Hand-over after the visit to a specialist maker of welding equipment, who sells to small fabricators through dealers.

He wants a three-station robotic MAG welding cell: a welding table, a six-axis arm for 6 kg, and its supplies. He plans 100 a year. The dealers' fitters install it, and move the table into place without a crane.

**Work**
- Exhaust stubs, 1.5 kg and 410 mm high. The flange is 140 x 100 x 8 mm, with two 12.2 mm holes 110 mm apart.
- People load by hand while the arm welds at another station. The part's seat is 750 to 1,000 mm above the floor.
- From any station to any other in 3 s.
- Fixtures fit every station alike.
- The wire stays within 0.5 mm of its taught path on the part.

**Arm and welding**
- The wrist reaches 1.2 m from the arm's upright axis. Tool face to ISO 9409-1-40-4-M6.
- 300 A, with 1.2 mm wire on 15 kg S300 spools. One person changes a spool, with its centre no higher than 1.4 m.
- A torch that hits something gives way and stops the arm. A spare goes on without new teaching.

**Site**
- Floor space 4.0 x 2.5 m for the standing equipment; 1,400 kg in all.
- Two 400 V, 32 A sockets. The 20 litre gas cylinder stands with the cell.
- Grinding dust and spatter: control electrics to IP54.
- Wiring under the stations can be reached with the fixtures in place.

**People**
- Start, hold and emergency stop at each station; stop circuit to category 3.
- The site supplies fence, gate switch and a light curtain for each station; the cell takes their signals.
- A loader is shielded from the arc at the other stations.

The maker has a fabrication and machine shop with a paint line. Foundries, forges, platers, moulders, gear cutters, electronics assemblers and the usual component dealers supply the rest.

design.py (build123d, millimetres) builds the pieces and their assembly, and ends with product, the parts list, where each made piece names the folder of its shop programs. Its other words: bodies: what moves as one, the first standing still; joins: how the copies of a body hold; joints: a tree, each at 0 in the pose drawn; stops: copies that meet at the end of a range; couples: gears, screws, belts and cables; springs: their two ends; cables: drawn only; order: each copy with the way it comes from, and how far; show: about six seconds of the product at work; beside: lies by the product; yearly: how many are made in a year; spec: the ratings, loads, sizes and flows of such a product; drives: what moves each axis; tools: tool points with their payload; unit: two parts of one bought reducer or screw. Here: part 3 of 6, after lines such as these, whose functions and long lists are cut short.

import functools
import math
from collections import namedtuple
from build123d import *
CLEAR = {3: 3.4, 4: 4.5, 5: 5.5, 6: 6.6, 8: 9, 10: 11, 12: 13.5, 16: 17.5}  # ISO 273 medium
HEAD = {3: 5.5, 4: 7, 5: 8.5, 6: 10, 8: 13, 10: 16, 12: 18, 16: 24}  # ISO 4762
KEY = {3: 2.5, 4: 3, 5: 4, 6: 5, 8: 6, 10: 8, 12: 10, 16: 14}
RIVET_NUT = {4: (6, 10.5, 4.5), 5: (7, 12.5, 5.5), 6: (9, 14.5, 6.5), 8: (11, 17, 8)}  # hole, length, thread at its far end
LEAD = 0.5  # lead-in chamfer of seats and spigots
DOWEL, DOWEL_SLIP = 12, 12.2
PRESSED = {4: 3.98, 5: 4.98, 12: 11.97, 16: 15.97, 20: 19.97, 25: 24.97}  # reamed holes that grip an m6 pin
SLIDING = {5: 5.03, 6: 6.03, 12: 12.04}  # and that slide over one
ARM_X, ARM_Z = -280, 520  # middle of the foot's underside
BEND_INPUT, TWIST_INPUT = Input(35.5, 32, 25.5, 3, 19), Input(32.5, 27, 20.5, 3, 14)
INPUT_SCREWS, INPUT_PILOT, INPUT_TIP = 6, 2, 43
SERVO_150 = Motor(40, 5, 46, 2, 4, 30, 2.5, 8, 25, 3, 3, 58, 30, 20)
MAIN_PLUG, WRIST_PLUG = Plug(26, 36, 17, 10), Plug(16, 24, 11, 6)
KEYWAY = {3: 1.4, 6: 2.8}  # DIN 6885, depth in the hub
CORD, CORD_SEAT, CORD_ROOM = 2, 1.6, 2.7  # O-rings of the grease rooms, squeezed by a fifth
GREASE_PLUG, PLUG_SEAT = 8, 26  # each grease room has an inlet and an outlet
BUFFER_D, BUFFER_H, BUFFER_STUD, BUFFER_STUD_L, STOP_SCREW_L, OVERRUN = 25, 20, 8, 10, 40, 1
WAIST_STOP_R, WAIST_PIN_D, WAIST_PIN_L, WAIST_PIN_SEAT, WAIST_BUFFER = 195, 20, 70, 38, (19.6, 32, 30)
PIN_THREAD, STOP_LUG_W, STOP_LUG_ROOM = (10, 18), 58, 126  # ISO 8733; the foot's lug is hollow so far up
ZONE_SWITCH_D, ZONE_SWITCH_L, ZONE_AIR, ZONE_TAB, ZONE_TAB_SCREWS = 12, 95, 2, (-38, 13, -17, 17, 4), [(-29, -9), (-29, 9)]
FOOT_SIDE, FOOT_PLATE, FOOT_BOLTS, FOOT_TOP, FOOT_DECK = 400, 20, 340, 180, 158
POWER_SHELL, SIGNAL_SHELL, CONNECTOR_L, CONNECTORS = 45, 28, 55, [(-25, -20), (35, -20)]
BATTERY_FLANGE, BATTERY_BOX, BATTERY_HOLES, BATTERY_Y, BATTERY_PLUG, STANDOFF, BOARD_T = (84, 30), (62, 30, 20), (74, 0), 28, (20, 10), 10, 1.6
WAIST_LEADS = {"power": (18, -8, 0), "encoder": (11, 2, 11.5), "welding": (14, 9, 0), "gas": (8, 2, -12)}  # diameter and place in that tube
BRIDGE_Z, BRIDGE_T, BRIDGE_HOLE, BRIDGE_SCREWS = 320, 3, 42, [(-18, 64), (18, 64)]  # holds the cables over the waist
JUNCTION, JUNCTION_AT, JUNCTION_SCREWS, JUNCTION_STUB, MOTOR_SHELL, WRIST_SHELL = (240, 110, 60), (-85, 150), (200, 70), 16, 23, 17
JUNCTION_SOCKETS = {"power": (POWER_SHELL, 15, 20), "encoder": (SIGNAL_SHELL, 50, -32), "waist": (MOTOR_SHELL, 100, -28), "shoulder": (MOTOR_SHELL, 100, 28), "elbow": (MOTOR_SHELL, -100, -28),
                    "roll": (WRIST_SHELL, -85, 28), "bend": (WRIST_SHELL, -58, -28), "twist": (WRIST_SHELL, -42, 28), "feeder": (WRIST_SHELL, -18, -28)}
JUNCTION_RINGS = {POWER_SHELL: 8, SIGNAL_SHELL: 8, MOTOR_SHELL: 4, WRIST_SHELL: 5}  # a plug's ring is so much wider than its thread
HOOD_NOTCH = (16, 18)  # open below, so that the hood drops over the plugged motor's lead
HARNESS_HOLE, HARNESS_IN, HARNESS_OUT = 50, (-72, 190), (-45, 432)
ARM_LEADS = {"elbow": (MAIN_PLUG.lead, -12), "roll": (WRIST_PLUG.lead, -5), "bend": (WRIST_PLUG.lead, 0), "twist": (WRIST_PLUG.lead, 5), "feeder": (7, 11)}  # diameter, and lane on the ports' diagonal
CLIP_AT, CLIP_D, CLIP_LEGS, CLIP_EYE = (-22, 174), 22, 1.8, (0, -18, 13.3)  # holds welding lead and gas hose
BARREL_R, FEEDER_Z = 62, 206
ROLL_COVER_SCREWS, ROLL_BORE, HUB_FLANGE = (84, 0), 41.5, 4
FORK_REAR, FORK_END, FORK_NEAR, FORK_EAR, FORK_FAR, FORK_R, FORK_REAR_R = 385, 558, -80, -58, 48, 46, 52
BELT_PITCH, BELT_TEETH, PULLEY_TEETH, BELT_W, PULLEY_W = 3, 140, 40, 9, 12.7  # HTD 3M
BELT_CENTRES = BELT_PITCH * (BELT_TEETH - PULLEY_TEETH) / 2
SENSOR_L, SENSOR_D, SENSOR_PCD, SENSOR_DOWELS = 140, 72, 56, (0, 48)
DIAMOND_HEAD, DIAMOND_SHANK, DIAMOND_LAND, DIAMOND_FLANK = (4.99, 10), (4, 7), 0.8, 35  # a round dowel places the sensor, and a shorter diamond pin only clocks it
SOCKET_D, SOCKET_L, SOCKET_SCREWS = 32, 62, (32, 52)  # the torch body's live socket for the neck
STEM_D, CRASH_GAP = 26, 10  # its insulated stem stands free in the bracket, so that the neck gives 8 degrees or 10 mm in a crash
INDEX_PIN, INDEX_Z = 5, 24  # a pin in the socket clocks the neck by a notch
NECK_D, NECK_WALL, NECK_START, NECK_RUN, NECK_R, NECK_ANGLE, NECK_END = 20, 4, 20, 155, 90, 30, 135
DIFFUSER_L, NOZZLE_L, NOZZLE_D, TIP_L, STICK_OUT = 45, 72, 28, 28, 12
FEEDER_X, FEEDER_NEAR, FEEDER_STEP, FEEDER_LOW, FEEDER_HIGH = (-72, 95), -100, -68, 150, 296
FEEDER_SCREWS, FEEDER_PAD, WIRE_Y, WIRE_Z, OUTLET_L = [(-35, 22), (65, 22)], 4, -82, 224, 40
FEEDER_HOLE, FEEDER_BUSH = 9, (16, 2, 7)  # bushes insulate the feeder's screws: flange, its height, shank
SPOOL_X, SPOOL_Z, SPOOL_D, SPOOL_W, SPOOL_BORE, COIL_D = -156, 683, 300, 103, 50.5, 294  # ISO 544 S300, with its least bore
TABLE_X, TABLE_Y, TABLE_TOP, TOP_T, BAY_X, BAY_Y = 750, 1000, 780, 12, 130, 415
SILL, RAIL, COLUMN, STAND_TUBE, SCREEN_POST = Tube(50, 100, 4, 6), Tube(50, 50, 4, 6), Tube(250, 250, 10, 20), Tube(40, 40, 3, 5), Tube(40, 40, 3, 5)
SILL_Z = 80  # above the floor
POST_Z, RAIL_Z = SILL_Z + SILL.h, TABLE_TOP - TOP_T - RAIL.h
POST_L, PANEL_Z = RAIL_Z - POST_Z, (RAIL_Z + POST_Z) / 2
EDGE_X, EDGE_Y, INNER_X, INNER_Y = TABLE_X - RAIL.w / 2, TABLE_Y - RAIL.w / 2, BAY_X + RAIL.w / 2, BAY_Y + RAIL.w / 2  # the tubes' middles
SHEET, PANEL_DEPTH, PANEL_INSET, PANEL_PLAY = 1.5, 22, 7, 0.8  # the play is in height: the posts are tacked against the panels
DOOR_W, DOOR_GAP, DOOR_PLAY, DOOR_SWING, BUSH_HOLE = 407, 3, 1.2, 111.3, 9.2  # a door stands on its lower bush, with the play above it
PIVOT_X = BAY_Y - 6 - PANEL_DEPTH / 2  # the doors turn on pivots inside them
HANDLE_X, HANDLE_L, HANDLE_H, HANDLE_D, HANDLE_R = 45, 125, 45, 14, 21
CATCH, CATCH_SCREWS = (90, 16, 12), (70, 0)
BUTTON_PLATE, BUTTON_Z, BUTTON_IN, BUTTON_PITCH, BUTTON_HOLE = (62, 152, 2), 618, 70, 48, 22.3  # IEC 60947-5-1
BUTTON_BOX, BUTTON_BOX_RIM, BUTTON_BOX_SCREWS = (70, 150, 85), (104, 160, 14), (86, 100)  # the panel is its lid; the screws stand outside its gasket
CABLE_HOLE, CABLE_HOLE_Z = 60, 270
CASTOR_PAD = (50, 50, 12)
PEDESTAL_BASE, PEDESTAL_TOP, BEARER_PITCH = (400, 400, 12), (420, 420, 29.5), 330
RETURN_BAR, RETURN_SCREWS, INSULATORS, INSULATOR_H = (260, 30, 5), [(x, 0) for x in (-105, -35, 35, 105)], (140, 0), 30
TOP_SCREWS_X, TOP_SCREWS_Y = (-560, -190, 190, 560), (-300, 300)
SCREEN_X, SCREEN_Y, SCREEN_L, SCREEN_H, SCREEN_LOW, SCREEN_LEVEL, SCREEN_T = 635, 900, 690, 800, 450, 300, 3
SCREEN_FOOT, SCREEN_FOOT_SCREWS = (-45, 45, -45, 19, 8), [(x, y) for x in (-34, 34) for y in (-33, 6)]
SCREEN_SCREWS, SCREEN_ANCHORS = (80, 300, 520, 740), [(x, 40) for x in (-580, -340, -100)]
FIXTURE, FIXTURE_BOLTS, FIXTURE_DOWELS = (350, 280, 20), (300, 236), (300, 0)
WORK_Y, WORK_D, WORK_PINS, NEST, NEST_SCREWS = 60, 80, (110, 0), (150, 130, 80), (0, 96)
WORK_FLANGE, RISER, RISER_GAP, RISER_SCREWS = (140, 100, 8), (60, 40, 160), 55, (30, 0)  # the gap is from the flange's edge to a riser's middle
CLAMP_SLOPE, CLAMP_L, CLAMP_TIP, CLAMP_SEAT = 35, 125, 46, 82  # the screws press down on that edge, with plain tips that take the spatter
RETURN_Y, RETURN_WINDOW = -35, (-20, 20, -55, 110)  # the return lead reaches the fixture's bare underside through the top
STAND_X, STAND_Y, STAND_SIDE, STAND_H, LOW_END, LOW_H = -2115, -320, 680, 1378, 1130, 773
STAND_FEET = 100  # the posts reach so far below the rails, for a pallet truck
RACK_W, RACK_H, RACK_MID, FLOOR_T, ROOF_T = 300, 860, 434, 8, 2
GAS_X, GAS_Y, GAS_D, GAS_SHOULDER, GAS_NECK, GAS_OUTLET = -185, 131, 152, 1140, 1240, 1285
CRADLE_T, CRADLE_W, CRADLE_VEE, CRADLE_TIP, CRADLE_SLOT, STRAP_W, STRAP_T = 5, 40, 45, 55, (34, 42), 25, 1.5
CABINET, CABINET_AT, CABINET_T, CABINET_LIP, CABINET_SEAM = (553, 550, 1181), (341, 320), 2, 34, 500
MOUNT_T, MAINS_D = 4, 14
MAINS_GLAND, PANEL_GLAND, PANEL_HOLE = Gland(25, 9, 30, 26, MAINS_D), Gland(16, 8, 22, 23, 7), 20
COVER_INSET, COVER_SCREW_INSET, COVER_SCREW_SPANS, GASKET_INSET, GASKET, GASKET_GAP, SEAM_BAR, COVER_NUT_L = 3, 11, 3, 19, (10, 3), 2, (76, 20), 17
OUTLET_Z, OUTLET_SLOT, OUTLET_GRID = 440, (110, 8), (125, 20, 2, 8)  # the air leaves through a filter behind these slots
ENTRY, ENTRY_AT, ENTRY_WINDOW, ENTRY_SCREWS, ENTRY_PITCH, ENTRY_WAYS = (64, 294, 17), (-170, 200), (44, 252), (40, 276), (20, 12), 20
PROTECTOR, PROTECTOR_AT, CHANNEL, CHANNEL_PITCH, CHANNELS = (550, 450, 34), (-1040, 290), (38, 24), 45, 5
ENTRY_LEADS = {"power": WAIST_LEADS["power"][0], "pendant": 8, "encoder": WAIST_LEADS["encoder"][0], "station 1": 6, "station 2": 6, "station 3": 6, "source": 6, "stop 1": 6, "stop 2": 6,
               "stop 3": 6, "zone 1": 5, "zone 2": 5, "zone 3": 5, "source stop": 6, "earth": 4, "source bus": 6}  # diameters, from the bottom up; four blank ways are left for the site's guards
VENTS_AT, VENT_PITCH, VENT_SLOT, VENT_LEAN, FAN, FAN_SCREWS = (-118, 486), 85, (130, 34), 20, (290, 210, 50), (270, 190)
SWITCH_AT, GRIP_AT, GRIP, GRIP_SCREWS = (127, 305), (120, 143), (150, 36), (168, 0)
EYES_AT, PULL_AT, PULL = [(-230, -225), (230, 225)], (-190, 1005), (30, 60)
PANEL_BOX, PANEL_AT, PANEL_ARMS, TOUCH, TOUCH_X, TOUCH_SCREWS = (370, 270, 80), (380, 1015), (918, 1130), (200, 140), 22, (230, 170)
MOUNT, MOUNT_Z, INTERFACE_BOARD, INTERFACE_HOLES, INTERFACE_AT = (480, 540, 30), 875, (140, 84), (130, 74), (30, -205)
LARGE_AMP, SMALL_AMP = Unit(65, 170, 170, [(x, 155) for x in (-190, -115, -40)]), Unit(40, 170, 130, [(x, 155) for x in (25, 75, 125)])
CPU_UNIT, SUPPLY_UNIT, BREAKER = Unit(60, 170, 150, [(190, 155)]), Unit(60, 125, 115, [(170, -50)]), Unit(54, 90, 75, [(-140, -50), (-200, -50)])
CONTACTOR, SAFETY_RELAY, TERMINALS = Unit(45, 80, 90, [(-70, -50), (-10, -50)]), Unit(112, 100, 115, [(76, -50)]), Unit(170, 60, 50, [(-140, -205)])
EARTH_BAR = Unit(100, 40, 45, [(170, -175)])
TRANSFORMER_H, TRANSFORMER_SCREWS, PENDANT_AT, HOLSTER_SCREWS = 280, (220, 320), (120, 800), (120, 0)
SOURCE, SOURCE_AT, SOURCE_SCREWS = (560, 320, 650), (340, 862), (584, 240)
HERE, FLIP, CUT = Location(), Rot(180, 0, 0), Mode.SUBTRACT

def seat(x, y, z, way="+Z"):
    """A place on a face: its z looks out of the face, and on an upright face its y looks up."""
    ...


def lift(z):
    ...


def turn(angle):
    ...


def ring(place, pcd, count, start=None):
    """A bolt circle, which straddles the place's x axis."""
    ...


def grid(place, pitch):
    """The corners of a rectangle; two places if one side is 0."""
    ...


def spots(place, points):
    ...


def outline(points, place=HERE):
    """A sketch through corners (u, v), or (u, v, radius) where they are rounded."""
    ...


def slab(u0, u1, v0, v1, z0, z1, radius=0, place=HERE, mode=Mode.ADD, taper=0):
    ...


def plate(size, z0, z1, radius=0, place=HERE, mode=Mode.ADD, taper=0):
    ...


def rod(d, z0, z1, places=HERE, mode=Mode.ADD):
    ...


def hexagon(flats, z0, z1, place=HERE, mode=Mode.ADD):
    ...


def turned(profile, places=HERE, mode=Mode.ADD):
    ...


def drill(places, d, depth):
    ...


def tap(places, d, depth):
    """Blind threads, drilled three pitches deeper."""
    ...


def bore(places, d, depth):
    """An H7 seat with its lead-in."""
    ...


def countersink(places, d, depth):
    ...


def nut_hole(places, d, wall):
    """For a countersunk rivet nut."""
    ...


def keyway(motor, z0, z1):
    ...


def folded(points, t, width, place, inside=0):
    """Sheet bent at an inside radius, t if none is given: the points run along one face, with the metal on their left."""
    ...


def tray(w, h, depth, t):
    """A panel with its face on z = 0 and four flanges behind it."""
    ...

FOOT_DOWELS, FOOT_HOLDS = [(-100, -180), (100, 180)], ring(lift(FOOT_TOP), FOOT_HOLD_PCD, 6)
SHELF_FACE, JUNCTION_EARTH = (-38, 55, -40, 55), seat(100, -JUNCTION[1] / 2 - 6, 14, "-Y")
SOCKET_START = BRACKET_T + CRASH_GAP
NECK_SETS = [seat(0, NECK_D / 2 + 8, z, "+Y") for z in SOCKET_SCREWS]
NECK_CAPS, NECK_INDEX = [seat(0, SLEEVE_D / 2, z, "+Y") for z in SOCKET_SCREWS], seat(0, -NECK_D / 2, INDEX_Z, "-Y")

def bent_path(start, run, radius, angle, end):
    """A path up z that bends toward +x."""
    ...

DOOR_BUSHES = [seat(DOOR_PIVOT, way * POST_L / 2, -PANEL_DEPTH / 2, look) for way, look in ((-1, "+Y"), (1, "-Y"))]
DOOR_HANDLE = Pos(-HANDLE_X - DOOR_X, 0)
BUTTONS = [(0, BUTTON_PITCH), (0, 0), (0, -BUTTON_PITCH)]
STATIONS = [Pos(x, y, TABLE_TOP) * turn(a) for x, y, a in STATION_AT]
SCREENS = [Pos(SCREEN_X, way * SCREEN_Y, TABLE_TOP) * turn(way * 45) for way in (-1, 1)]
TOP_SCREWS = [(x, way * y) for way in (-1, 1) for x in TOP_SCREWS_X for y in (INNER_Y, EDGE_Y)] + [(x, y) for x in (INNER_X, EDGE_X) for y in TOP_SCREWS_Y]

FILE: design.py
NEST_SEAT = Pos(0, WORK_Y, FIXTURE[2])
RISERS = [NEST_SEAT * turn(a) * Pos(0, -WORK_FLANGE[side] / 2 - RISER_GAP) for a, side in ((-90, 0), (0, 1), (90, 0))]
CLAMP_AXIS = Pos(0, RISER_GAP, NEST[2] + WORK_FLANGE[2]) * Rot(90 - CLAMP_SLOPE, 0, 0)  # from the flange's edge up through a riser
FIXTURE_LUG = Pos(0, RETURN_Y) * turn(90) * FLIP
FIXTURE_SCREWS = [at * lift(-FIXTURE[2]) * FLIP for at in grid(NEST_SEAT, NEST_SCREWS) + [at for riser in RISERS for at in grid(riser, RISER_SCREWS)]]
RETURN_SEAT = Pos(-165, 0, PEDESTAL_BASE[2]) * turn(90)


def box_tube(tube, x0, x1, mitres=(False, False)):
    """Box tube along x; a mitred end is longer on its +y side."""
    end = seat(0, 0, 0, "+X")
    plate((tube.w, tube.h), x0 - tube.w * mitres[0], x1 + tube.w * mitres[1], tube.r, end)
    plate((tube.w - 2 * tube.wall, tube.h - 2 * tube.wall), x0 - tube.w, x1 + tube.w, tube.r - tube.wall, end, CUT)
    for x, way, mitred in zip((x0, x1), (1, -1), mitres):
        if mitred:
            split(bisect_by=Plane((x, 0, 0), z_dir=(way, 1, 0)))


@functools.cache
def make_tube(tube, length):
    with BuildPart() as piece:
        box_tube(tube, 0, length)
    return piece.part


def make_outer_sill(half, doors=True):
    with BuildPart() as sill:
        box_tube(SILL, -half, half, (True, True))
        if doors:
            nut_hole(grid(Pos(0, SILL.w / 2 - PANEL_INSET - PANEL_DEPTH / 2, SILL.h / 2), (2 * PIVOT_X, 0)), 6, SILL.wall)
    return sill.part


CATCH_Y = RAIL.w / 2 - PANEL_INSET - PANEL_DEPTH - CATCH[1] / 2


def make_outer_rail(half, screws=()):
    with BuildPart() as rail:
        box_tube(RAIL, -half, half, (True, True))
        if screws:
            nut_hole(spots(lift(RAIL.h / 2), [(x, 0) for x in screws]), 8, RAIL.wall)
            nut_hole(grid(seat(0, RAIL.w / 2 - PANEL_INSET - PANEL_DEPTH / 2, -RAIL.h / 2, "-Z"), (2 * PIVOT_X, 0)), 6, RAIL.wall)
            drill(grid(seat(0, CATCH_Y, -RAIL.h / 2, "-Z"), CATCH_SCREWS), 4, RAIL.wall)
    return rail.part


def make_bay_sill():
    with BuildPart() as sill:
        box_tube(SILL, -EDGE_X, TABLE_X - SILL.w, (True, False))
    return sill.part


def make_bay_rail(far=False):
    with BuildPart() as rail:
        box_tube(RAIL, -EDGE_X, TABLE_X - RAIL.w, (True, False))
        nut_hole(spots(lift(RAIL.h / 2), [(x, 0) for x in TOP_SCREWS_X]), 8, RAIL.wall)
        if far:
            mirror(about=Plane.XY, mode=Mode.REPLACE)
    return rail.part


def make_cross_rail():
    with BuildPart() as rail:
        box_tube(RAIL, -BAY_Y, BAY_Y)
        nut_hole(spots(lift(RAIL.h / 2), [(x, 0) for x in TOP_SCREWS_Y]), 8, RAIL.wall)
    return rail.part


def make_panel(opening, buttons=False, cables=False):
    with BuildPart() as panel:
        tray(opening, POST_L - PANEL_PLAY, PANEL_DEPTH, SHEET)
        if buttons:
            drill(spots(Pos(opening / 2 - BUTTON_IN, BUTTON_Z - PANEL_Z), BUTTONS), BUTTON_HOLE, SHEET)
            drill(grid(Pos(opening / 2 - BUTTON_IN, BUTTON_Z - PANEL_Z), BUTTON_BOX_SCREWS), CLEAR[4], SHEET)
        if cables:
            drill(Pos(0, CABLE_HOLE_Z - PANEL_Z), CABLE_HOLE, SHEET)
    return panel.part


def make_door():
    with BuildPart() as door:
        tray(DOOR_W, POST_L - 2 * DOOR_GAP - DOOR_PLAY, PANEL_DEPTH, SHEET)
        rod(BUSH_HOLE, 0, 8, DOOR_BUSHES, CUT)
        drill(grid(DOOR_HANDLE, (0, HANDLE_L)), CLEAR[6], SHEET)
    return door.part


BUSH_L = DOOR_GAP + 2 * DOOR_PLAY + SHEET
DOOR_BUSH = [(6.2, 0), (14, 0), (14, DOOR_GAP), (8.8, DOOR_GAP), (8.8, BUSH_L, 0.3), (6.2, BUSH_L)]


def make_door_bush():
    with BuildPart() as bush:
        turned(DOOR_BUSH)
    return bush.part


def make_door_handle():
    with BuildPart() as handle:
        with BuildLine(Plane.YZ):
            FilletPolyline((-HANDLE_L / 2, 0), (-HANDLE_L / 2, HANDLE_H), (HANDLE_L / 2, HANDLE_H), (HANDLE_L / 2, 0), radius=HANDLE_R)
        with BuildSketch(Pos(0, -HANDLE_L / 2)):
            Circle(HANDLE_D / 2)
        sweep()
        tap(grid(FLIP, (0, HANDLE_L)), 6, 13)
    return handle.part


def make_button_plate():
    with BuildPart() as lid:
        plate(BUTTON_PLATE, 0, BUTTON_PLATE[2], 4)
        rod(BUTTON_HOLE, 0, BUTTON_PLATE[2], spots(HERE, BUTTONS), CUT)
    return lid.part


def make_castor_pad():
    with BuildPart() as pad:
        plate(CASTOR_PAD, 0, CASTOR_PAD[2], 6)
        rod(12, 0, CASTOR_PAD[2], mode=CUT)
    return pad.part


def make_top_plate(station):
    """The top of one station, about the table's middle."""
    x0, y0, y1 = ((-TABLE_X, -TABLE_Y, -BAY_Y), (BAY_X, 1 - BAY_Y, BAY_Y - 1), (-TABLE_X, BAY_Y, TABLE_Y))[station]
    down = lift(TOP_T - TABLE_TOP)
    with BuildPart() as top:
        slab(x0, TABLE_X, y0, y1, 0, TOP_T, 4)
        chamfer([edge for rim in (0, -1) for edge in top.faces().sort_by(Axis.Z)[rim].edges()], 1)
        countersink(spots(lift(TOP_T), [(x, y) for x, y in TOP_SCREWS if y0 < y < y1]), 8, TOP_T)
        drill(grid(down * STATIONS[station], FIXTURE_BOLTS), 12, TOP_T)
        drill(grid(down * STATIONS[station], FIXTURE_DOWELS), PRESSED[DOWEL], TOP_T)
        slab(*RETURN_WINDOW, -TOP_T, 0, 12, down * STATIONS[station], CUT)
        if station != 1:
            drill(spots(down * SCREENS[station // 2], SCREEN_FOOT_SCREWS), 8, TOP_T)
            drill(spots(down * SCREENS[station // 2], SCREEN_ANCHORS), 6, TOP_T)
    return top.part

def make_pedestal_base():
    with BuildPart() as base:
        plate(PEDESTAL_BASE, 0, PEDESTAL_BASE[2], 12)
        rod(CABLE_HOLE, 0, PEDESTAL_BASE[2], mode=CUT)
        drill(grid(RETURN_SEAT, INSULATORS), 8, PEDESTAL_BASE[2])
    return base.part


def make_pedestal_top():
    with BuildPart() as top:
        plate(PEDESTAL_TOP, -PEDESTAL_TOP[2], 0)
        drill(grid(HERE, (FOOT_BOLTS, FOOT_BOLTS)), 16, PEDESTAL_TOP[2])
        drill(spots(HERE, FOOT_DOWELS), PRESSED[DOWEL], PEDESTAL_TOP[2])
        drill(HERE, CABLE_HOLE, PEDESTAL_TOP[2])
    return top.part


def make_return_bar():
    with BuildPart() as bar:
        plate(RETURN_BAR, 0, RETURN_BAR[2])
        rod(CLEAR[8], 0, RETURN_BAR[2], spots(HERE, RETURN_SCREWS) + grid(HERE, INSULATORS), CUT)
    return bar.part


SCREEN_FIXINGS = [seat(0, SCREEN_POST.w / 2 + SCREEN_T, z, "+Y") for z in SCREEN_SCREWS]


def make_screen():
    y, end = SCREEN_POST.w / 2, SCREEN_POST.w / 2
    with BuildPart() as screen:
        folded([(y, SCREEN_H), (y, 0), (y + 35, 0)], SCREEN_T, SCREEN_L + end, seat((end - SCREEN_L) / 2, 0, 0, "+X"))
        extrude(outline([(-SCREEN_L, SCREEN_LOW), (-SCREEN_LEVEL, SCREEN_H), (-SCREEN_L, SCREEN_H)], seat(0, y, 0, "-Y")), -SCREEN_T, mode=CUT)
        drill(SCREEN_FIXINGS + spots(lift(SCREEN_T), SCREEN_ANCHORS), CLEAR[6], SCREEN_T)
    return screen.part


def make_screen_post():
    with BuildPart() as post:
        box_tube(SCREEN_POST, SCREEN_FOOT[4], SCREEN_H)
        nut_hole([seat(z, SCREEN_POST.w / 2, 0, "+Y") for z in SCREEN_SCREWS], 6, SCREEN_POST.wall)
    return post.part


def make_screen_foot():
    with BuildPart() as foot:
        slab(*SCREEN_FOOT[:4], 0, SCREEN_FOOT[4], 4)
        rod(CLEAR[8], 0, SCREEN_FOOT[4], spots(HERE, SCREEN_FOOT_SCREWS), CUT)
    return foot.part


def make_fixture_plate():
    thick = FIXTURE[2]
    with BuildPart() as base:
        plate(FIXTURE, 0, thick, 10)
        drill(grid(lift(thick), FIXTURE_BOLTS), CLEAR[12], thick)
        round_hole, slot = grid(lift(thick), FIXTURE_DOWELS)
        drill(round_hole, SLIDING[DOWEL], thick)
        with BuildSketch(slot):
            SlotCenterToCenter(1, SLIDING[DOWEL])  # takes up scatter in the dowels' spacing
        extrude(amount=-thick, mode=CUT)
        countersink(FIXTURE_SCREWS, 8, thick)
        drill(FIXTURE_LUG, 8, thick)
    return base.part


NEST_BORE = 60


def make_nest():
    with BuildPart() as nest:
        plate(NEST, 0, NEST[2])
        bore(lift(NEST[2]), NEST_BORE, NEST[2] / 2)
        drill(grid(lift(NEST[2]), WORK_PINS), PRESSED[DOWEL], 16)
        tap(grid(FLIP, NEST_SCREWS), 8, 18)
    return nest.part


def make_riser():
    with BuildPart() as riser:
        plate(RISER, 0, RISER[2])
        rod(12, 0, CLAMP_SEAT, CLAMP_AXIS, CUT)
        rod(18, CLAMP_SEAT, CLAMP_L, CLAMP_AXIS, CUT)
        tap(grid(FLIP, RISER_SCREWS), 8, 18)
    return riser.part


# ================================================================ stand and cabinet
STAND = Pos(STAND_X, STAND_Y, STAND_FEET)
BAR = STAND_TUBE.w
NEAR, FAR, FLOOR_Z = BAR / 2, STAND_SIDE - BAR / 2, BAR + FLOOR_T
STAND_RAIL, LOW_RAIL, RACK_RAIL, PANEL_ARM = STAND_SIDE - 2 * BAR, LOW_END - STAND_SIDE - BAR, RACK_W - BAR, PANEL_AT[0] + PANEL_BOX[0] / 2 - BAR
COLUMN_L = ARM_Z - PEDESTAL_TOP[2] - POST_Z - PEDESTAL_BASE[2]
CABINET_SEAT, SOURCE_SEAT, GAS_SEAT = Pos(*CABINET_AT, FLOOR_Z), Pos(*SOURCE_AT, FLOOR_Z), Pos(GAS_X, GAS_Y, FLOOR_Z)
CABINET_FRONT, CABINET_BACK = (seat(0, way * CABINET[1] / 2, CABINET[2] / 2, look) for way, look in ((-1, "-Y"), (1, "+Y")))
FRONT_LOW = Pos(0, -CABINET[2] / 2)  # the front's lower edge
CABINET_PORT, GLAND_PORT, PANEL_PORT = FRONT_LOW * Pos(*ENTRY_AT), FRONT_LOW * Pos(120, 90), FRONT_LOW * Pos(PANEL_AT[0] - CABINET_AT[0], PANEL_AT[1] - FLOOR_Z)
ENTRY_PLACES = [Pos(ENTRY_PITCH[0] * (k % 2 - 0.5), ENTRY_PITCH[1] * (k - (ENTRY_WAYS - 1) / 2)) for k in range(ENTRY_WAYS)]
OPENING, COVER_HALF = CABINET[1] - 2 * CABINET_LIP, CABINET[1] / 2 - COVER_INSET
COVER_SPANS = [(CABINET_T + COVER_INSET, CABINET_SEAM - COVER_INSET), (CABINET_SEAM + COVER_INSET, CABINET[2] - CABINET_T - COVER_INSET)]
COVER_SEAT = seat(CABINET[0] / 2, 0, 0, "+X")
COVER_SCREWS = [((COVER_HALF - COVER_SCREW_INSET) * (2 * i / COVER_SCREW_SPANS - 1), round(low + COVER_SCREW_INSET + (high - low - 2 * COVER_SCREW_INSET) * j / COVER_SCREW_SPANS))
                for low, high in COVER_SPANS for j in range(COVER_SCREW_SPANS + 1) for i in range(COVER_SCREW_SPANS + 1) if {i, j} & {0, COVER_SCREW_SPANS}]
MOUNT_SEAT = seat(2 * CABINET_T - CABINET[0] / 2 + MOUNT[2], 0, MOUNT_Z, "+X")
UNITS = [LARGE_AMP, SMALL_AMP, CPU_UNIT, SUPPLY_UNIT, BREAKER, CONTACTOR, SAFETY_RELAY, TERMINALS, EARTH_BAR]
UNIT_SCREWS = [at for unit in UNITS for place in unit.places for at in grid(Pos(*place), (0, unit.h + 16))]
INTERFACE_POSTS, EARTH_STUD = grid(Pos(*INTERFACE_AT), INTERFACE_HOLES), Pos(200, -235) * turn(180)
EYE_SEATS = spots(lift(CABINET[2] - CABINET_T), EYES_AT)
HOLSTER_SEAT = seat(CABINET_T - CABINET[0] / 2, *PENDANT_AT, "-X")
PANEL_SEAT = seat(PANEL_AT[0], -PANEL_BOX[2] - CABINET_T, PANEL_AT[1], "-Y")


def make_shelf(x0, x1, y0, y1, t, threads=()):
    with BuildPart() as shelf:
        slab(x0, x1, y0, y1, 0, t, 5)
        if threads:
            rod(8, -FLOOR_Z, 0, threads, CUT)
    return shelf.part


def make_stand_floor():
    return make_shelf(8, STAND_SIDE - 8, BAR + 1, STAND_SIDE - BAR - 1, FLOOR_T, grid(CABINET_SEAT, TRANSFORMER_SCREWS))


def make_low_floor():
    return make_shelf(8, STAND_SIDE - 8, STAND_SIDE + 1, LOW_END - BAR - 1, FLOOR_T, grid(SOURCE_SEAT, SOURCE_SCREWS))


def make_rack_floor():
    return make_shelf(8 - RACK_W, 7, BAR + 1, RACK_W - 8, FLOOR_T)


WINGS = [turn(CRADLE_VEE) * Pos(0, -GAS_D / 2) * FLIP, turn(180 - CRADLE_VEE) * Pos(0, GAS_D / 2)]  # x runs to the tip, y away from the cylinder


def make_cylinder_cradle():  # about the cylinder's axis
    tip, back = (WINGS[0] * Pos(CRADLE_TIP, 0)).position, BAR + CRADLE_T - GAS_Y
    half = tip.X - (tip.Y - back) / math.tan(math.radians(CRADLE_VEE))
    with BuildPart() as cradle:
        folded([(tip.X, tip.Y), (half, back), (-half, back), (-tip.X, tip.Y)], CRADLE_T, CRADLE_W, HERE)
        for wing in WINGS:
            slab(*CRADLE_SLOT, 0, CRADLE_T, -STRAP_W / 2 - 1, STRAP_W / 2 + 1, place=wing, mode=CUT)
    return cradle.part


def make_stand_roof():
    return make_shelf(1, STAND_SIDE - 1, 1, STAND_SIDE - 1, ROOF_T)


def make_low_roof():
    return make_shelf(1, STAND_SIDE - 1, STAND_SIDE + 1, LOW_END - 1, ROOF_T)


def cover_holes(place=HERE):
    """For the covers' nuts, in a piece that sits on that place of the cabinet."""
    drill(spots(place.inverse() * COVER_SEAT, COVER_SCREWS), RIVET_NUT[5][0], CABINET_T)


def cabinet_end(place):
    tray(CABINET[0], CABINET[2], CABINET_LIP, CABINET_T)
    cover_holes(place)


def make_cabinet_front():
    with BuildPart() as front:
        cabinet_end(CABINET_FRONT)
        with BuildSketch(FRONT_LOW * Pos(*VENTS_AT)):
            with GridLocations(VENT_PITCH, 0, 3, 1):
                SlotCenterToCenter(*VENT_SLOT, rotation=90 - VENT_LEAN)
        extrude(amount=-CABINET_T, mode=CUT)
        drill(grid(FRONT_LOW * Pos(*VENTS_AT), FAN_SCREWS), CLEAR[4], CABINET_T)
        drill(FRONT_LOW * Pos(*SWITCH_AT), BUTTON_HOLE, CABINET_T)
        plate(GRIP, -CABINET_T, 0, 16, FRONT_LOW * Pos(*GRIP_AT), CUT)
        nut_hole(grid(FRONT_LOW * Pos(*GRIP_AT), GRIP_SCREWS), 4, CABINET_T)
        drill(PANEL_PORT, PANEL_GLAND.d + 0.5, CABINET_T)
    return front.part


def make_cabinet_back():  # with the air's outlet
    with BuildPart() as back:
        cabinet_end(CABINET_BACK)
        plate(ENTRY_WINDOW, -CABINET_T, 0, 3, CABINET_PORT, CUT)
        nut_hole(grid(CABINET_PORT, ENTRY_SCREWS), 5, CABINET_T)
        drill(GLAND_PORT, MAINS_GLAND.d + 0.5, CABINET_T)
        with BuildSketch(Pos(0, OUTLET_Z)):
            with GridLocations(*OUTLET_GRID):
                SlotOverall(*OUTLET_SLOT)
        extrude(amount=-CABINET_T, mode=CUT)
        drill(grid(Pos(0, OUTLET_Z), FAN_SCREWS), CLEAR[4], CABINET_T)
    return back.part


def make_cabinet_shell():
    """Roof, left wall and floor, with a flange for the covers on roof and floor."""
    x, t, top = CABINET[0] / 2 - CABINET_T, CABINET_T, CABINET[2] - CABINET_T
    with BuildPart() as shell:
        folded([(x, top), (-x, top), (-x, t), (x, t)], t, CABINET[1] - 4 * t, seat(0, 0, 0, "-Y"))
        slab(x - t, x, -OPENING / 2 - t, OPENING / 2 + t, 0, CABINET[2], mode=CUT)
        for flange in ([(x + t, top - CABINET_LIP), (x + t, top), (0, top)], [(0, t), (x + t, t), (x + t, t + CABINET_LIP)]):
            folded(flange, t, OPENING - 0.6, seat(0, 0, 0, "-Y"))
        cover_holes()
        drill(grid(lift(2 * t), TRANSFORMER_SCREWS) + EYE_SEATS, CLEAR[8], t)
        nut_hole(grid(HOLSTER_SEAT, HOLSTER_SCREWS), 5, t)
    return shell.part


def make_seam_bar():
    """Shows in the seam between the covers; the ends' lips are tacked against it."""
    (width, leg), x = SEAM_BAR, CABINET[0] / 2
    with BuildPart() as bar:
        folded([(x - leg, -width / 2), (x, -width / 2), (x, width / 2), (x - leg, width / 2)], CABINET_T, OPENING, seat(0, 0, CABINET_SEAM, "-Y"))
        cover_holes()
    return bar.part


def make_cabinet_cover(which):
    low, high = COVER_SPANS[which]
    with BuildPart() as cover:
        slab(-COVER_HALF, COVER_HALF, low, high, 0, CABINET_T, 3)
        rod(CLEAR[5], 0, CABINET_T, spots(HERE, COVER_SCREWS), CUT)
        if which:
            plate(PULL, 0, CABINET_T, 6, Pos(*PULL_AT), CUT)
    return cover.part


def make_mounting_plate():
    with BuildPart() as mount:
        tray(*MOUNT, MOUNT_T)
        drill(UNIT_SCREWS + [EARTH_STUD], 4, MOUNT_T)
        drill(INTERFACE_POSTS, 3, MOUNT_T)
    return mount.part


def make_pendant_holster():
    with BuildPart() as holster:
        folded([(-145, 53), (-180, 53), (-180, 0), (15, 0)], CABINET_T, 200, seat(0, 0, 0, "+X"))
        rod(CLEAR[5], 0, CABINET_T, grid(HERE, HOLSTER_SCREWS), CUT)
    return holster.part


def make_panel_box():
    with BuildPart() as box:
        tray(*PANEL_BOX, CABINET_T)
        plate([side + 1 for side in TOUCH], -CABINET_T, 0, 2, Pos(TOUCH_X, 0), CUT)
        nut_hole(grid(Pos(TOUCH_X, 0), TOUCH_SCREWS), 4, CABINET_T)
    return box.part


def make_panel_back():
    with BuildPart() as back:
        plate(PANEL_BOX, 0, CABINET_T, 2)
        rod(PANEL_HOLE, 0, CABINET_T, mode=CUT)
    return back.part


def make_board(size, holes):
    with BuildPart() as board:
        plate(size, 0, BOARD_T)
        rod(3.2, 0, BOARD_T, grid(HERE, holes), CUT)
    return board.part


# ================================================================ standard parts
@functools.cache
def cap_screw(d, length):  # ISO 4762
    with BuildPart() as screw:
        turned([(0, -length), (d, -length, 0.1 * d), (d, 0), (HEAD[d], 0), (HEAD[d], d, 0.1 * d), (0, d)])
        hexagon(KEY[d], 0.45 * d, d, mode=CUT)
    return screw.part


@functools.cache
def button_screw(d, length):  # ISO 7380
    head, key = {3: (5.7, 2), 4: (7.6, 2.5), 5: (9.5, 3), 6: (10.5, 4)}[d]
    with BuildPart() as screw:
        turned([(0, -length), (d, -length, 0.1 * d), (d, 0), (head, 0), (head, 0.08 * d), (0.9 * head, 0.22 * d), (0.5 * head, 0.55 * d), (0, 0.55 * d)])
        hexagon(key, 0.2 * d, d, mode=CUT)
    return screw.part


@functools.cache
def sunk_screw(d, length):  # ISO 10642
    with BuildPart() as screw:
        turned([(0, -length), (d, -length, 0.1 * d), (d, -0.62 * d), (2.24 * d, 0), (0, 0)])
        hexagon({5: 3, 8: 5}[d], -0.44 * d, 0, mode=CUT)
    return screw.part


@functools.cache
def set_screw(d, length):  # ISO 4026
    with BuildPart() as screw:
        turned([(0, -length), (d, -length, 0.12 * d), (d, 0), (0, 0)])
        hexagon(d / 2, -d / 2, 0, mode=CUT)
    return screw.part


@functools.cache
def dowel(d, length):  # ISO 2338, ISO 8734
    with BuildPart() as pin:
        turned([(0, 0), (d, 0, 0.1 * d), (d, length, 0.1 * d), (0, length)])
    return pin.part


def make_diamond_pin():
    """Pressed in to its shoulder, with the two lands square to the line that joins it to the round dowel."""
    (d, height), (shank, length) = DIAMOND_HEAD, DIAMOND_SHANK
    slope = math.tan(math.radians(DIAMOND_FLANK))
    ridge = (DIAMOND_LAND + math.sqrt(d**2 - DIAMOND_LAND**2) * slope) / 2
    with BuildPart() as pin:
        turned([(0, 0), (d, 0), (d, height, LEAD), (0, height)])
        extrude(outline([(ridge / slope, 0), (0, ridge), (-ridge / slope, 0), (0, -ridge)]), height, mode=Mode.INTERSECT)
        turned([(0, -length), (shank, -length, LEAD), (shank, 0), (0, 0)])
    return pin.part


@functools.cache
def sleeve(inside, outside, length):
    with BuildPart() as piece:
        turned([(inside, 0), (outside, 0), (outside, length), (inside, length)])
    return piece.part


def make_stop_pin():  # ISO 8733
    with BuildPart() as pin:
        add(dowel(WAIST_PIN_D, WAIST_PIN_L))
        tap(lift(WAIST_PIN_L), *PIN_THREAD)
    return pin.part


def hex_nut(d, flats, height):
    with BuildPart() as nut:
        hexagon(flats, 0, height)
        rod(d, 0, height, mode=CUT)
    return nut.part


@functools.cache
def rivet_nut(d):  # without the thin neck, which setting folds to a collar behind the wall
    hole, length, _ = RIVET_NUT[d]
    with BuildPart() as nut:
        turned([(d, 0), (hole + 2, 0), (hole, -1), (hole, -length, 0.4), (d, -length)])
    return nut.part


def make_lock_nut():  # ISO 7040 M12
    with BuildPart() as nut:
        hexagon(18, 0, 10.8)
        turned([(0, 0), (16.9, 0), (16.9, 14.4, 1.2), (0, 14.4)])
        rod(12, 0, 14.4, mode=CUT)
    return nut.part


def make_cable_gland(size):
    with BuildPart() as gland:
        turned([(0, -size.thread), (size.d, -size.thread), (size.d, 0), (size.flats - 2, 0), (size.flats - 2, size.height, 5), (0, size.height)])
        hexagon(size.flats, 0, 5)
        rod(size.lead, -size.thread, size.height, mode=CUT)
    return gland.part


@functools.cache
def make_cover_nut():  # without the collar that setting folds behind the wall
    hole = RIVET_NUT[5][0]
    with BuildPart() as nut:
        turned([(5, GASKET_GAP), (10, GASKET_GAP), (10, 0), (hole, 0), (hole, -COVER_NUT_L, 0.4), (0, -COVER_NUT_L), (0, 2 - COVER_NUT_L), (5, 2 - COVER_NUT_L)])
    return nut.part


def make_cover_gasket(which):
    """As sold, before the cover squeezes it."""
    (low, high), (width, thick) = COVER_SPANS[which], GASKET
    with BuildPart() as gasket:
        for inset, mode in ((GASKET_INSET, Mode.ADD), (GASKET_INSET + width, CUT)):
            slab(inset - COVER_HALF, COVER_HALF - inset, low + inset, high - inset, -thick, 0, mode=mode)
    return gasket.part


def make_entry_frame():
    with BuildPart() as frame:
        plate(ENTRY, 0, ENTRY[2], 6)
        plate(ENTRY_WINDOW, ENTRY[2] - 2, ENTRY[2], 3, mode=CUT)
        for at, d in zip(ENTRY_PLACES, ENTRY_LEADS.values()):
            rod(d, 0, ENTRY[2], at, CUT)
        rod(6, 4, ENTRY[2], ENTRY_PLACES[len(ENTRY_LEADS) :], CUT)
        rod(CLEAR[5], 0, ENTRY[2], grid(HERE, ENTRY_SCREWS), CUT)
    return frame.part


def make_cable_protector():
    (length, width, height), top, end = PROTECTOR, CHANNELS * CHANNEL_PITCH / 2, seat(0, 0, 0, "+X")
    with BuildPart() as protector:
        extrude(outline([(-width / 2, 0), (width / 2, 0), (width / 2, 4), (top, height), (-top, height), (-width / 2, 4)], end), length / 2, both=True)
        for k in range(CHANNELS):
            plate((CHANNEL[0], 2 * CHANNEL[1]), -length / 2, length / 2, 4, end * Pos((k + 0.5) * CHANNEL_PITCH - top, 0), CUT)
    return protector.part


EARTH_END = seat(18, 0, 3.5, "+X")


def make_earth_lug():
    with BuildPart() as lug:
        slab(-5, 12, -5, 5, 0, 1, 3)
        rod(6, -10, 0, EARTH_END)
        rod(4.3, 0, 1, mode=CUT)
    return lug.part


def make_o_ring(inside):
    with BuildPart() as cord:
        Torus((inside + CORD) / 2, CORD / 2)
    return cord.part


def make_lip_seal(seal):
    d, outside, width = seal
    with BuildPart() as lip:
        turned([(outside, 0, LEAD), (outside, width), (d + 3, width), (d, 2), (d + 3, 0.5), (d + 6, 0.5), (d + 6, width - 2), (outside - 4, width - 2), (outside - 4, 0)])
    return lip.part


def make_bearing_ring(bearing, outer):
    """The outer ring with its seals, or the inner one with its row of balls."""
    with BuildPart() as race:
        add(sleeve(bearing.bore + 4.2, bearing.d, bearing.width) if outer else sleeve(bearing.bore, bearing.bore + 3.8, bearing.width))
        with Locations(lift(bearing.width / 2)):
            Torus(bearing.bore / 2 + 2.5, 1.8 if outer else 1.75, mode=CUT if outer else Mode.ADD)
    return race.part


def make_grommet(hole=CABLE_HOLE, way=CABLE_HOLE - 8):
    with BuildPart() as grommet:
        turned([(way, -4), (hole + 2, -4), (hole + 2, -2), (hole, -2), (hole, 0), (hole + 8, 0), (hole + 8, 2), (way, 2)])
    return grommet.part


def make_waist_grommet():
    with BuildPart() as grommet:
        turned([(0, -BRIDGE_T - 2), (BRIDGE_HOLE + 2, -BRIDGE_T - 2), (BRIDGE_HOLE + 2, -BRIDGE_T), (BRIDGE_HOLE, -BRIDGE_T), (BRIDGE_HOLE, 0), (BRIDGE_HOLE + 8, 0), (BRIDGE_HOLE + 8, 6), (0, 6)])
        for d, x, y in WAIST_LEADS.values():
            rod(d, -10, 10, Pos(x, y), CUT)
    return grommet.part


def make_port_bush():
    with BuildPart() as bush:
        rod(HARNESS_HOLE + 0.6, -14, -4)
        for d, lane in ARM_LEADS.values():
            drill(Pos(-lane, -lane), d, 14)
    return bush.part


def make_p_clip():
    eye = seat(*CLIP_EYE, "+X")
    with BuildPart() as clip:
        slab(-6, 6, CLIP_EYE[1], 6, 0, CLIP_LEGS, 2)
        rod(2 * CLIP_EYE[2] - 0.2, -7.2, 7.2, eye)
        rod(CLIP_D, -7.2, 7.2, eye, CUT)
        rod(5.3, 0, CLIP_LEGS, mode=CUT)
    return clip.part


def make_buffer():
    with BuildPart() as buffer:
        turned([(0, -BUFFER_STUD_L), (BUFFER_STUD, -BUFFER_STUD_L), (BUFFER_STUD, 0), (BUFFER_D, 0), (BUFFER_D, BUFFER_H, 1), (0, BUFFER_H)])
    return buffer.part


def make_grease_plug():
    with BuildPart() as plug:
        turned([(0, -8), (GREASE_PLUG, -8, 0.8), (GREASE_PLUG, 0), (14, 0), (14, 2), (0, 2)])
        hexagon(10, 2, 6)
    return plug.part


def make_hood_bush():
    with BuildPart() as bush:
        plate((HOOD_NOTCH[0] + 0.6, HOOD_NOTCH[1]), -8, 6)
        rod(MAIN_PLUG.lead, -8, 6, mode=CUT)
    return bush.part


def make_feeder_bush():
    flange, height, shank = FEEDER_BUSH
    with BuildPart() as bush:
        turned([(6.2, -shank), (FEEDER_HOLE - 0.2, -shank, 0.3), (FEEDER_HOLE - 0.2, 0), (flange, 0), (flange, height), (6.2, height)])
    return bush.part


def make_screw_cap():
    with BuildPart() as cap:
        turned([(0, -2.8), (6.5, -2.8, 0.3), (6.5, 0), (10, 0), (10, 1.5, LEAD), (0, 1.5)])
    return cap.part


def make_insulator():
    with BuildPart() as post:
        hexagon(30, 0, INSULATOR_H)
        rod(8, -10, 0)
        drill(lift(INSULATOR_H), 8, 14)
    return post.part


def make_standoff():
    with BuildPart() as post:
        hexagon(5.5, 0, STANDOFF)
        rod(3, -5, 0)
        drill(lift(STANDOFF), 3, 7)
    return post.part


def make_tube_cap():
    inside = STAND_TUBE.w - 2 * STAND_TUBE.wall + 0.06  # over its ribs
    with BuildPart() as cap:
        plate((STAND_TUBE.w, STAND_TUBE.h), 0, 4, STAND_TUBE.r)
        plate((inside, inside), -12, 0, STAND_TUBE.r - STAND_TUBE.wall)
        plate((inside - 4, inside - 4), -12, 0, 1, mode=CUT)
    return cap.part


# ================================================================ bought units of the arm
def make_reducer_case(gear, bearing=None):
    top, shaft, out = gear.out_z - gear.pilot - 1.5, gear.shaft + 0.9, gear.out_d + 0.9
    with BuildPart() as case:
        turned([(shaft, -gear.depth), (gear.body, -gear.depth, 0.8), (gear.body, 0), (gear.flange, 0), (gear.flange, gear.thick, LEAD), (gear.body, gear.thick), (gear.body, top, 0.8), (out, top), (out, 2), (shaft, 2)])
        drill(ring(lift(gear.thick), gear.pcd, gear.count), CLEAR[gear.screw], gear.thick)
        if bearing:
            d, low, high = bearing
            rod(d + 0.1, low - 0.05, high + 0.05, mode=CUT)
    return case.part


def output_threads(gear):
    return ring(lift(gear.out_z), gear.out_pcd, gear.out_count), gear.out_screw, 2 * gear.out_screw + 1


def make_reducer_output(gear):
    with BuildPart() as output:
        turned([(gear.shaft + 0.9, 2.3), (gear.out_d, 2.3, LEAD), (gear.out_d, gear.out_z, LEAD), (gear.shaft + 0.9, gear.out_z, LEAD)])
        drill(*output_threads(gear))
    return output.part


def input_threads(gear, hollow):
    return ring(lift(-hollow.end) * FLIP, hollow.pcd, INPUT_SCREWS), hollow.screw, hollow.end - gear.depth - 0.4


def make_hollow_input(gear, hollow, bearing=None):
    step = -gear.depth - 0.4
    with BuildPart() as shaft:
        turned([(hollow.bore, -hollow.end), (hollow.d, -hollow.end, LEAD), (hollow.d, step), (gear.shaft, step), (gear.shaft, gear.out_z - 1), (hollow.bore, gear.out_z - 1)])
        drill(*input_threads(gear, hollow))
        if bearing:
            d, low, high = bearing
            turned([(gear.shaft, low), (d, low), (d, high), (gear.shaft, high)])
    return shaft.part


def make_input_gear(gear, motor, seal):
    """Comes with the cycloidal reducer, and is keyed on the motor's shaft."""
    top, floor, through = -motor.pilot_h - 2, -motor.shaft_l - 1, CLEAR[motor.end_screw]
    with BuildPart() as pinion:
        turned([(motor.shaft, top), (seal.bore, top), (seal.bore, floor - 4, 2), (gear.shaft, floor - 4), (gear.shaft, -motor.shaft_l - INPUT_TIP, 1),
                (through, -motor.shaft_l - INPUT_TIP), (through, floor), (motor.shaft, floor)])
        keyway(motor, floor, top)
    return pinion.part


def motor_body(motor, z0, z1):
    """The square frame, with its corners cut away for the screws."""
    half = motor.square / 2
    flat = (motor.pcd - HEAD[motor.screw] - 1) / math.sqrt(2) - half
    corners = [(half, -flat), (half, flat), (flat, half), (-flat, half)]
    extrude(outline(corners + [(-u, -v) for u, v in corners], lift(z0)), z1 - z0)


def make_motor_stator(motor):
    with BuildPart() as stator:
        plate((motor.square, motor.square), 0, motor.plate, motor.square / 20)
        motor_body(motor, motor.plate, motor.stator)
        turned([(0, -motor.pilot_h), (motor.pilot, -motor.pilot_h, 0.3), (motor.pilot, 0), (0, 0)])
        drill(ring(lift(motor.plate), motor.pcd, motor.count), CLEAR[motor.screw], motor.plate)
        rod(motor.shaft + 3.1, -motor.pilot_h, motor.stator, mode=CUT)
        rod(motor.square / 2 + 1, motor.plate + 4.8, motor.stator - 4.8, mode=CUT)
    return stator.part


def shaft_thread(motor):
    return [lift(-motor.shaft_l) * FLIP], motor.end_screw, 3 * motor.end_screw


def make_motor_rotor(motor):
    with BuildPart() as rotor:
        turned([(0, -motor.shaft_l), (motor.shaft, -motor.shaft_l, LEAD), (motor.shaft, 0), (0, 0)])
        rod(motor.shaft + 3, -motor.pilot_h - 2, motor.stator + motor.brake + 8)
        rod(motor.square / 2, motor.plate + 5, motor.stator - 5)
        slab(0, motor.shaft / 2 + KEYWAY[motor.key] - 0.2, -motor.key / 2, motor.key / 2, 2 - motor.shaft_l, -motor.pilot_h - 6)
        drill(*shaft_thread(motor))
    return rotor.part


def plug_of(motor):
    return WRIST_PLUG if motor.square == SERVO_150.square else MAIN_PLUG


def socket(motor):
    """The seat of the motor's socket for power, brake and encoder."""
    return seat(motor.square / 2, 0, motor.stator + motor.brake / 2, "+X")


def socket_body(size, place=HERE, mode=Mode.ADD):
    plate((size.width - 4, size.width - 4), 0, size.height / 2, 2, place, mode)


def make_motor_plug(size):
    with BuildPart() as hood:
        slab(-size.width / 2, size.width / 2, -size.width / 2, size.length - size.width / 2, 0, size.height, 3)
        chamfer(hood.faces().sort_by(Axis.Z)[-1].edges(), 0.8)
        socket_body(size, mode=CUT)
    return hood.part


def make_motor_brake(motor):
    with BuildPart() as brake:
        motor_body(motor, motor.stator, motor.stator + motor.brake)
        socket_body(plug_of(motor), socket(motor))
        rod(motor.shaft + 3.1, 0, motor.stator + motor.brake, mode=CUT)
    return brake.part


def make_motor_encoder(motor):
    z, hole = motor.stator + motor.brake, motor.shaft + 3.1
    with BuildPart() as encoder:
        turned([(hole, z), (0.85 * motor.square, z), (0.85 * motor.square, z + motor.encoder, 3), (0, z + motor.encoder), (0, z + 9), (hole, z + 9)])
    return encoder.part


PULLEY_D = BELT_PITCH * PULLEY_TEETH / math.pi - 0.76  # over the teeth
PULLEY_Z = BEND_INPUT.end + FORK_NEAR - FORK_EAR  # above the fork's belt side
PULLEY_SET = seat(0, 10, -4, "+Y")


def pulley_rim():
    rod(PULLEY_D, 0, PULLEY_W)
    rod(1.9, 0, PULLEY_W, ring(HERE, PULLEY_D - 0.7, PULLEY_TEETH), CUT)
    rod(PULLEY_D + 5, 0, 1.2, [HERE, lift(PULLEY_W - 1.2)])


def make_motor_pulley():
    with BuildPart() as pulley:
        pulley_rim()
        rod(20, -8, 0)
        rod(SERVO_150.shaft, -8, PULLEY_W, mode=CUT)
        keyway(SERVO_150, -8, PULLEY_W)
        drill(PULLEY_SET, 3, 10)
    return pulley.part


def make_bend_pulley():
    with BuildPart() as pulley:
        pulley_rim()
        rod(BEND_INPUT.d + 5, -INPUT_PILOT, 0)
        rod(BEND_INPUT.d, -INPUT_PILOT, 0, mode=CUT)
        rod(BEND_INPUT.d, HUB_FLANGE, PULLEY_W, mode=CUT)
        drill(ring(lift(HUB_FLANGE), BEND_INPUT.pcd, INPUT_SCREWS), CLEAR[3], HUB_FLANGE)
    return pulley.part


def make_belt():
    with BuildPart() as belt:
        with BuildSketch(Pos(BELT_CENTRES / 2, 0)):
            SlotCenterToCenter(BELT_CENTRES, PULLEY_D + 2.4)
            SlotCenterToCenter(BELT_CENTRES, PULLEY_D, mode=CUT)
            with GridLocations(BELT_PITCH, PULLEY_D - 0.4, 44, 2):  # the teeth in mesh are left out
                Circle(0.9)
        extrude(amount=BELT_W / 2, both=True)
    return belt.part


def make_junction():
    height = JUNCTION[2]
    with BuildPart() as box:
        plate(JUNCTION, 0, height, 10)
        chamfer(box.faces().sort_by(Axis.Z)[-1].edges(), 2)
        for d, u, v in JUNCTION_SOCKETS.values():
            turned([(0, 0), (d + JUNCTION_RINGS[d], 0), (d + JUNCTION_RINGS[d], 3), (d, 3), (d, JUNCTION_STUB, LEAD), (d - 4, JUNCTION_STUB), (d - 4, 6), (0, 6)], Pos(u, v, height))
            slab(d / 2 - 3.5, d / 2 - 1, -1, 1, 6, JUNCTION_STUB, place=Pos(u, v, height))  # key
        rod(8, -6, 0, JUNCTION_EARTH)
        drill(grid(FLIP, JUNCTION_SCREWS), 5, 10)
    return box.part


def make_junction_plug(d):
    """A straight cable plug, whose ring screws on the socket."""
    grip = d + JUNCTION_RINGS[d]
    with BuildPart() as plug:
        turned([(d, 4), (grip, 4, LEAD), (grip, 24, 1), (d, 24), (0.75 * d, CONNECTOR_L), (0, CONNECTOR_L), (0, JUNCTION_STUB), (d, JUNCTION_STUB)])
    return plug.part


def make_battery_box():
    """Keeps the encoders' cell from the dust in the open foot."""
    width, depth, height = BATTERY_BOX
    with BuildPart() as box:
        plate(BATTERY_FLANGE, 0, BOARD_T)
        plate(BATTERY_BOX, 0, height, 3)
        plate((width - 4, depth - 4), BOARD_T, height - 2, 1, mode=CUT)
        rod(3, height - 3, height, Pos(*BATTERY_PLUG), CUT)  # sealed round the lead
        rod(3.2, 0, BOARD_T, grid(HERE, BATTERY_HOLES), CUT)
    return box.part


def make_zone_switch():
    """Its face is on z = 0, its plug below."""
    d = ZONE_SWITCH_D
    with BuildPart() as switch:
        turned([(0, 0), (d - 1.5, 0, LEAD), (d - 1.5, -5), (d, -5), (d, -55), (14.5, -55), (14.5, -70), (9, -ZONE_SWITCH_L), (0, -ZONE_SWITCH_L)])
    return switch.part


def make_foot_connector(d):
    with BuildPart() as plug:
        turned([(0, -22), (d, -22), (d, 0), (d + 10, 0), (d + 10, 3), (d + 2, 3), (d + 2, 10), (d + 8, 10), (d + 8, 28, 1), (d, 28), (0.75 * d, CONNECTOR_L), (0, CONNECTOR_L)])
    return plug.part


OUTLET_SEAT = seat(FEEDER_X[1], WIRE_Y, WIRE_Z, "+X")

def make_feeder():
    low = FEEDER_Z + FEEDER_PAD
    with BuildPart() as feeder:
        slab(*FEEDER_X, FEEDER_LOW, FEEDER_HIGH, 0, FEEDER_STEP - FEEDER_NEAR, 5, seat(0, FEEDER_STEP, 0, "-Y"))  # roll housing
        slab(FEEDER_X[0] + 6, FEEDER_X[1], low + 4, FEEDER_HIGH, 0, -FEEDER_STEP - 8, 5, seat(0, -8, 0, "-Y"))  # gear motor and gas valve
        slab(-50, 80, FEEDER_STEP, 34, low, low + 4)
        rod(FEEDER_HOLE, low, low + 4, spots(HERE, FEEDER_SCREWS), CUT)
        rod(16, 0, 12, seat(FEEDER_X[0], WIRE_Y, WIRE_Z, "-X"))
        drill(OUTLET_SEAT, 16, 12)
    return feeder.part


def make_feeder_outlet():
    with BuildPart() as outlet:
        turned([(0, -10), (16, -10), (16, 0), (36, 0), (36, 22), (28, OUTLET_L), (0, OUTLET_L)])
    return outlet.part


def make_spool():
    hub, cheek = 200, 5
    with BuildPart() as spool:
        turned([(SPOOL_BORE, 0), (SPOOL_D, 0), (SPOOL_D, cheek), (hub, cheek), (hub, SPOOL_W - cheek), (SPOOL_D, SPOOL_W - cheek), (SPOOL_D, SPOOL_W), (SPOOL_BORE, SPOOL_W)])
        turned([(90, 0), (186, 0), (184, -40), (92, -40)], [FLIP, lift(SPOOL_W)], CUT)
    return spool.part


def make_collision_sensor():
    with BuildPart() as sensor:
        turned([(10, -SENSOR_L), (34, -SENSOR_L), (64, -95), (SENSOR_D, -55), (SENSOR_D, 0, 2), (STEM_D, 0), (STEM_D, SOCKET_START), (SOCKET_D, SOCKET_START, LEAD), (SOCKET_D, SOCKET_L, LEAD),
                (NECK_D + 0.1, SOCKET_L, LEAD), (NECK_D + 0.1, NECK_START), (10, NECK_START)])
        drill(NECK_SETS, 6, 10)
        drill(ring(HERE, SENSOR_PCD, 4), 5, 12)
        drill(grid(HERE, SENSOR_DOWELS), SLIDING[5], 13)
        rod(INDEX_PIN, -NECK_WALL, 1, NECK_INDEX)
    return sensor.part


def make_contact_tip():
    with BuildPart() as tip:
        turned([(1.4, -8), (6, -8), (6, 0), (8, 0), (8, 16), (4, TIP_L), (1.4, TIP_L)])
    return tip.part


# ================================================================ bought units of the table and the stand
CASTOR_H = SILL_Z - CASTOR_PAD[2]
CASTOR_AXLE = seat(58, 0, 30 - CASTOR_H, "-Y")


def make_castor_body():
    """A levelling castor's swivel, with its rubber pad wound down to the floor."""
    with BuildPart() as body:
        turned([(0, 11), (12, 11), (12, 0), (62, 0), (62, -12), (54, -44), (22, -44), (22, 10 - CASTOR_H), (46, 10 - CASTOR_H), (46, -CASTOR_H), (0, -CASTOR_H)])
        extrude(outline([(0, -6), (40, -6), (68, -36, 6), (62, -48, 6), (0, -42)], seat(0, 0, 0, "-Y")), 6, both=True)
        rod(10.1, -6, 6, CASTOR_AXLE, CUT)
    return body.part


def make_castor_wheels():
    with BuildPart() as wheels:
        turned([(0, 6), (58, 6), (58, 26, 3), (0, 26)], [CASTOR_AXLE, CASTOR_AXLE * FLIP])
        rod(10, -6, 6, CASTOR_AXLE)
    return wheels.part


def make_door_catch():
    with BuildPart() as catch:
        plate(CATCH, 0, CATCH[2], 2)
        rod(CLEAR[4], 0, CATCH[2], grid(HERE, CATCH_SCREWS), CUT)
    return catch.part


def make_operator(head):
    """The front of a 22 mm button or switch; head is its section above the panel."""
    with BuildPart() as operator:
        turned([(0, -16), (22, -16), (22, 0), *head, (0, head[-1][1])])
    return operator.part


PUSH_HEAD, STOP_HEAD = [(29, 0), (29, 10, 1), (22, 10), (22, 12)], [(29, 0), (29, 12), (20, 12), (20, 17), (32, 17), (32, 28, 4)]


def make_switch_plate():
    with BuildPart() as bezel:
        turned([(8.2, -16), (22, -16), (22, 0), (70, 0), (70, 8, 2), (8.2, 8)])
    return bezel.part


def make_switch_knob():
    with BuildPart() as knob:
        turned([(0, -17), (8, -17), (8, 8), (44, 8), (43, 16, 1), (0, 16)])
        plate((14, 40), 16, 30, 4)
    return knob.part


def make_contact_block():
    with BuildPart() as block:
        rod(30, 0, 14)
        plate((30, 30), 14, 48, 3)
        rod(22, 0, 15, mode=CUT)
    return block.part


def make_button_box():
    """Its mouth is on z = 0, against the panel; two leads leave through its back."""
    width, height, deep = BUTTON_BOX
    leads = spots(lift(-deep), [(6, BUTTON_PITCH), (6, -BUTTON_PITCH)])
    with BuildPart() as box:
        plate(BUTTON_BOX, -deep, 0, 6)
        plate(BUTTON_BOX_RIM, -BUTTON_BOX_RIM[2], 0, 6)
        plate((width - 8, height - 8), 4 - deep, 0, 4, mode=CUT)
        rod(14, -8, 1, leads)
        rod(ENTRY_LEADS["station 1"], -8, 5, leads, CUT)
        drill(grid(HERE, BUTTON_BOX_SCREWS), 4, 12)
    return box.part


def make_clamp_screw():
    """Its brass tip is on z = 0."""
    with BuildPart() as screw:
        turned([(0, 0), (9, 0), (9, CLAMP_TIP - 1), (12, CLAMP_TIP), (12, CLAMP_L), (24, CLAMP_L), (24, CLAMP_L + 12), (50, CLAMP_L + 16), (50, CLAMP_L + 30, 2), (0, CLAMP_L + 30)])
        rod(14, CLAMP_L, CLAMP_L + 30, ring(HERE, 54, 6), CUT)
    return screw.part


LUG_T, LUG_END = 3, seat(50, 0, 9, "+X")


def make_cable_lug():
    with BuildPart() as lug:
        slab(-10, 26, -9, 9, 0, LUG_T, 4)
        rod(16, -28, 0, LUG_END)
        rod(8.4, 0, LUG_T, mode=CUT)
    return lug.part


PLUG_D, PLUG_L = 72, 150


def make_mains_plug():
    with BuildPart() as plug:
        turned([(0, 0), (30, 0), (36, 25), (PLUG_D, 45), (PLUG_D, 105), (63, 105), (63, PLUG_L), (57, PLUG_L), (57, 108), (0, 108)])
        rod(6, 108, PLUG_L - 4, ring(HERE, 30, 5))
    return plug.part


def make_workpiece():
    """An exhaust stub: flange, cone and bent pipe, tacked together."""
    with BuildPart() as work:
        plate(WORK_FLANGE, 0, WORK_FLANGE[2], 40)
        rod(DOWEL + 0.2, 0, 8, grid(HERE, WORK_PINS), CUT)
        rod(WORK_D - 4, 0, 8, mode=CUT)
        turned([(WORK_D - 4, 8), (WORK_D, 8), (WORK_D, 80), (40, 230), (32, 230), (36, 226), (WORK_D - 4, 80)])
        with BuildSketch(lift(230)):
            Circle(18)
            Circle(16, mode=CUT)
        sweep(path=turn(90) * bent_path(230, 15, 70, 40, 140))
    return work.part


def make_unit(unit):
    """A case with two fixing tabs, and its plugs in front."""
    with BuildPart() as case:
        plate((unit.w, unit.h + 30), 0, 2, 2)
        plate((unit.w, unit.h), 2, unit.deep - 10, 2)
        for row in grid(HERE, (0, 0.6 * unit.h)):
            plate((unit.w - 14, 0.22 * unit.h), unit.deep - 10, unit.deep, place=row)
        rod(CLEAR[4], 0, 2, grid(HERE, (0, unit.h + 16)), CUT)
    return case.part
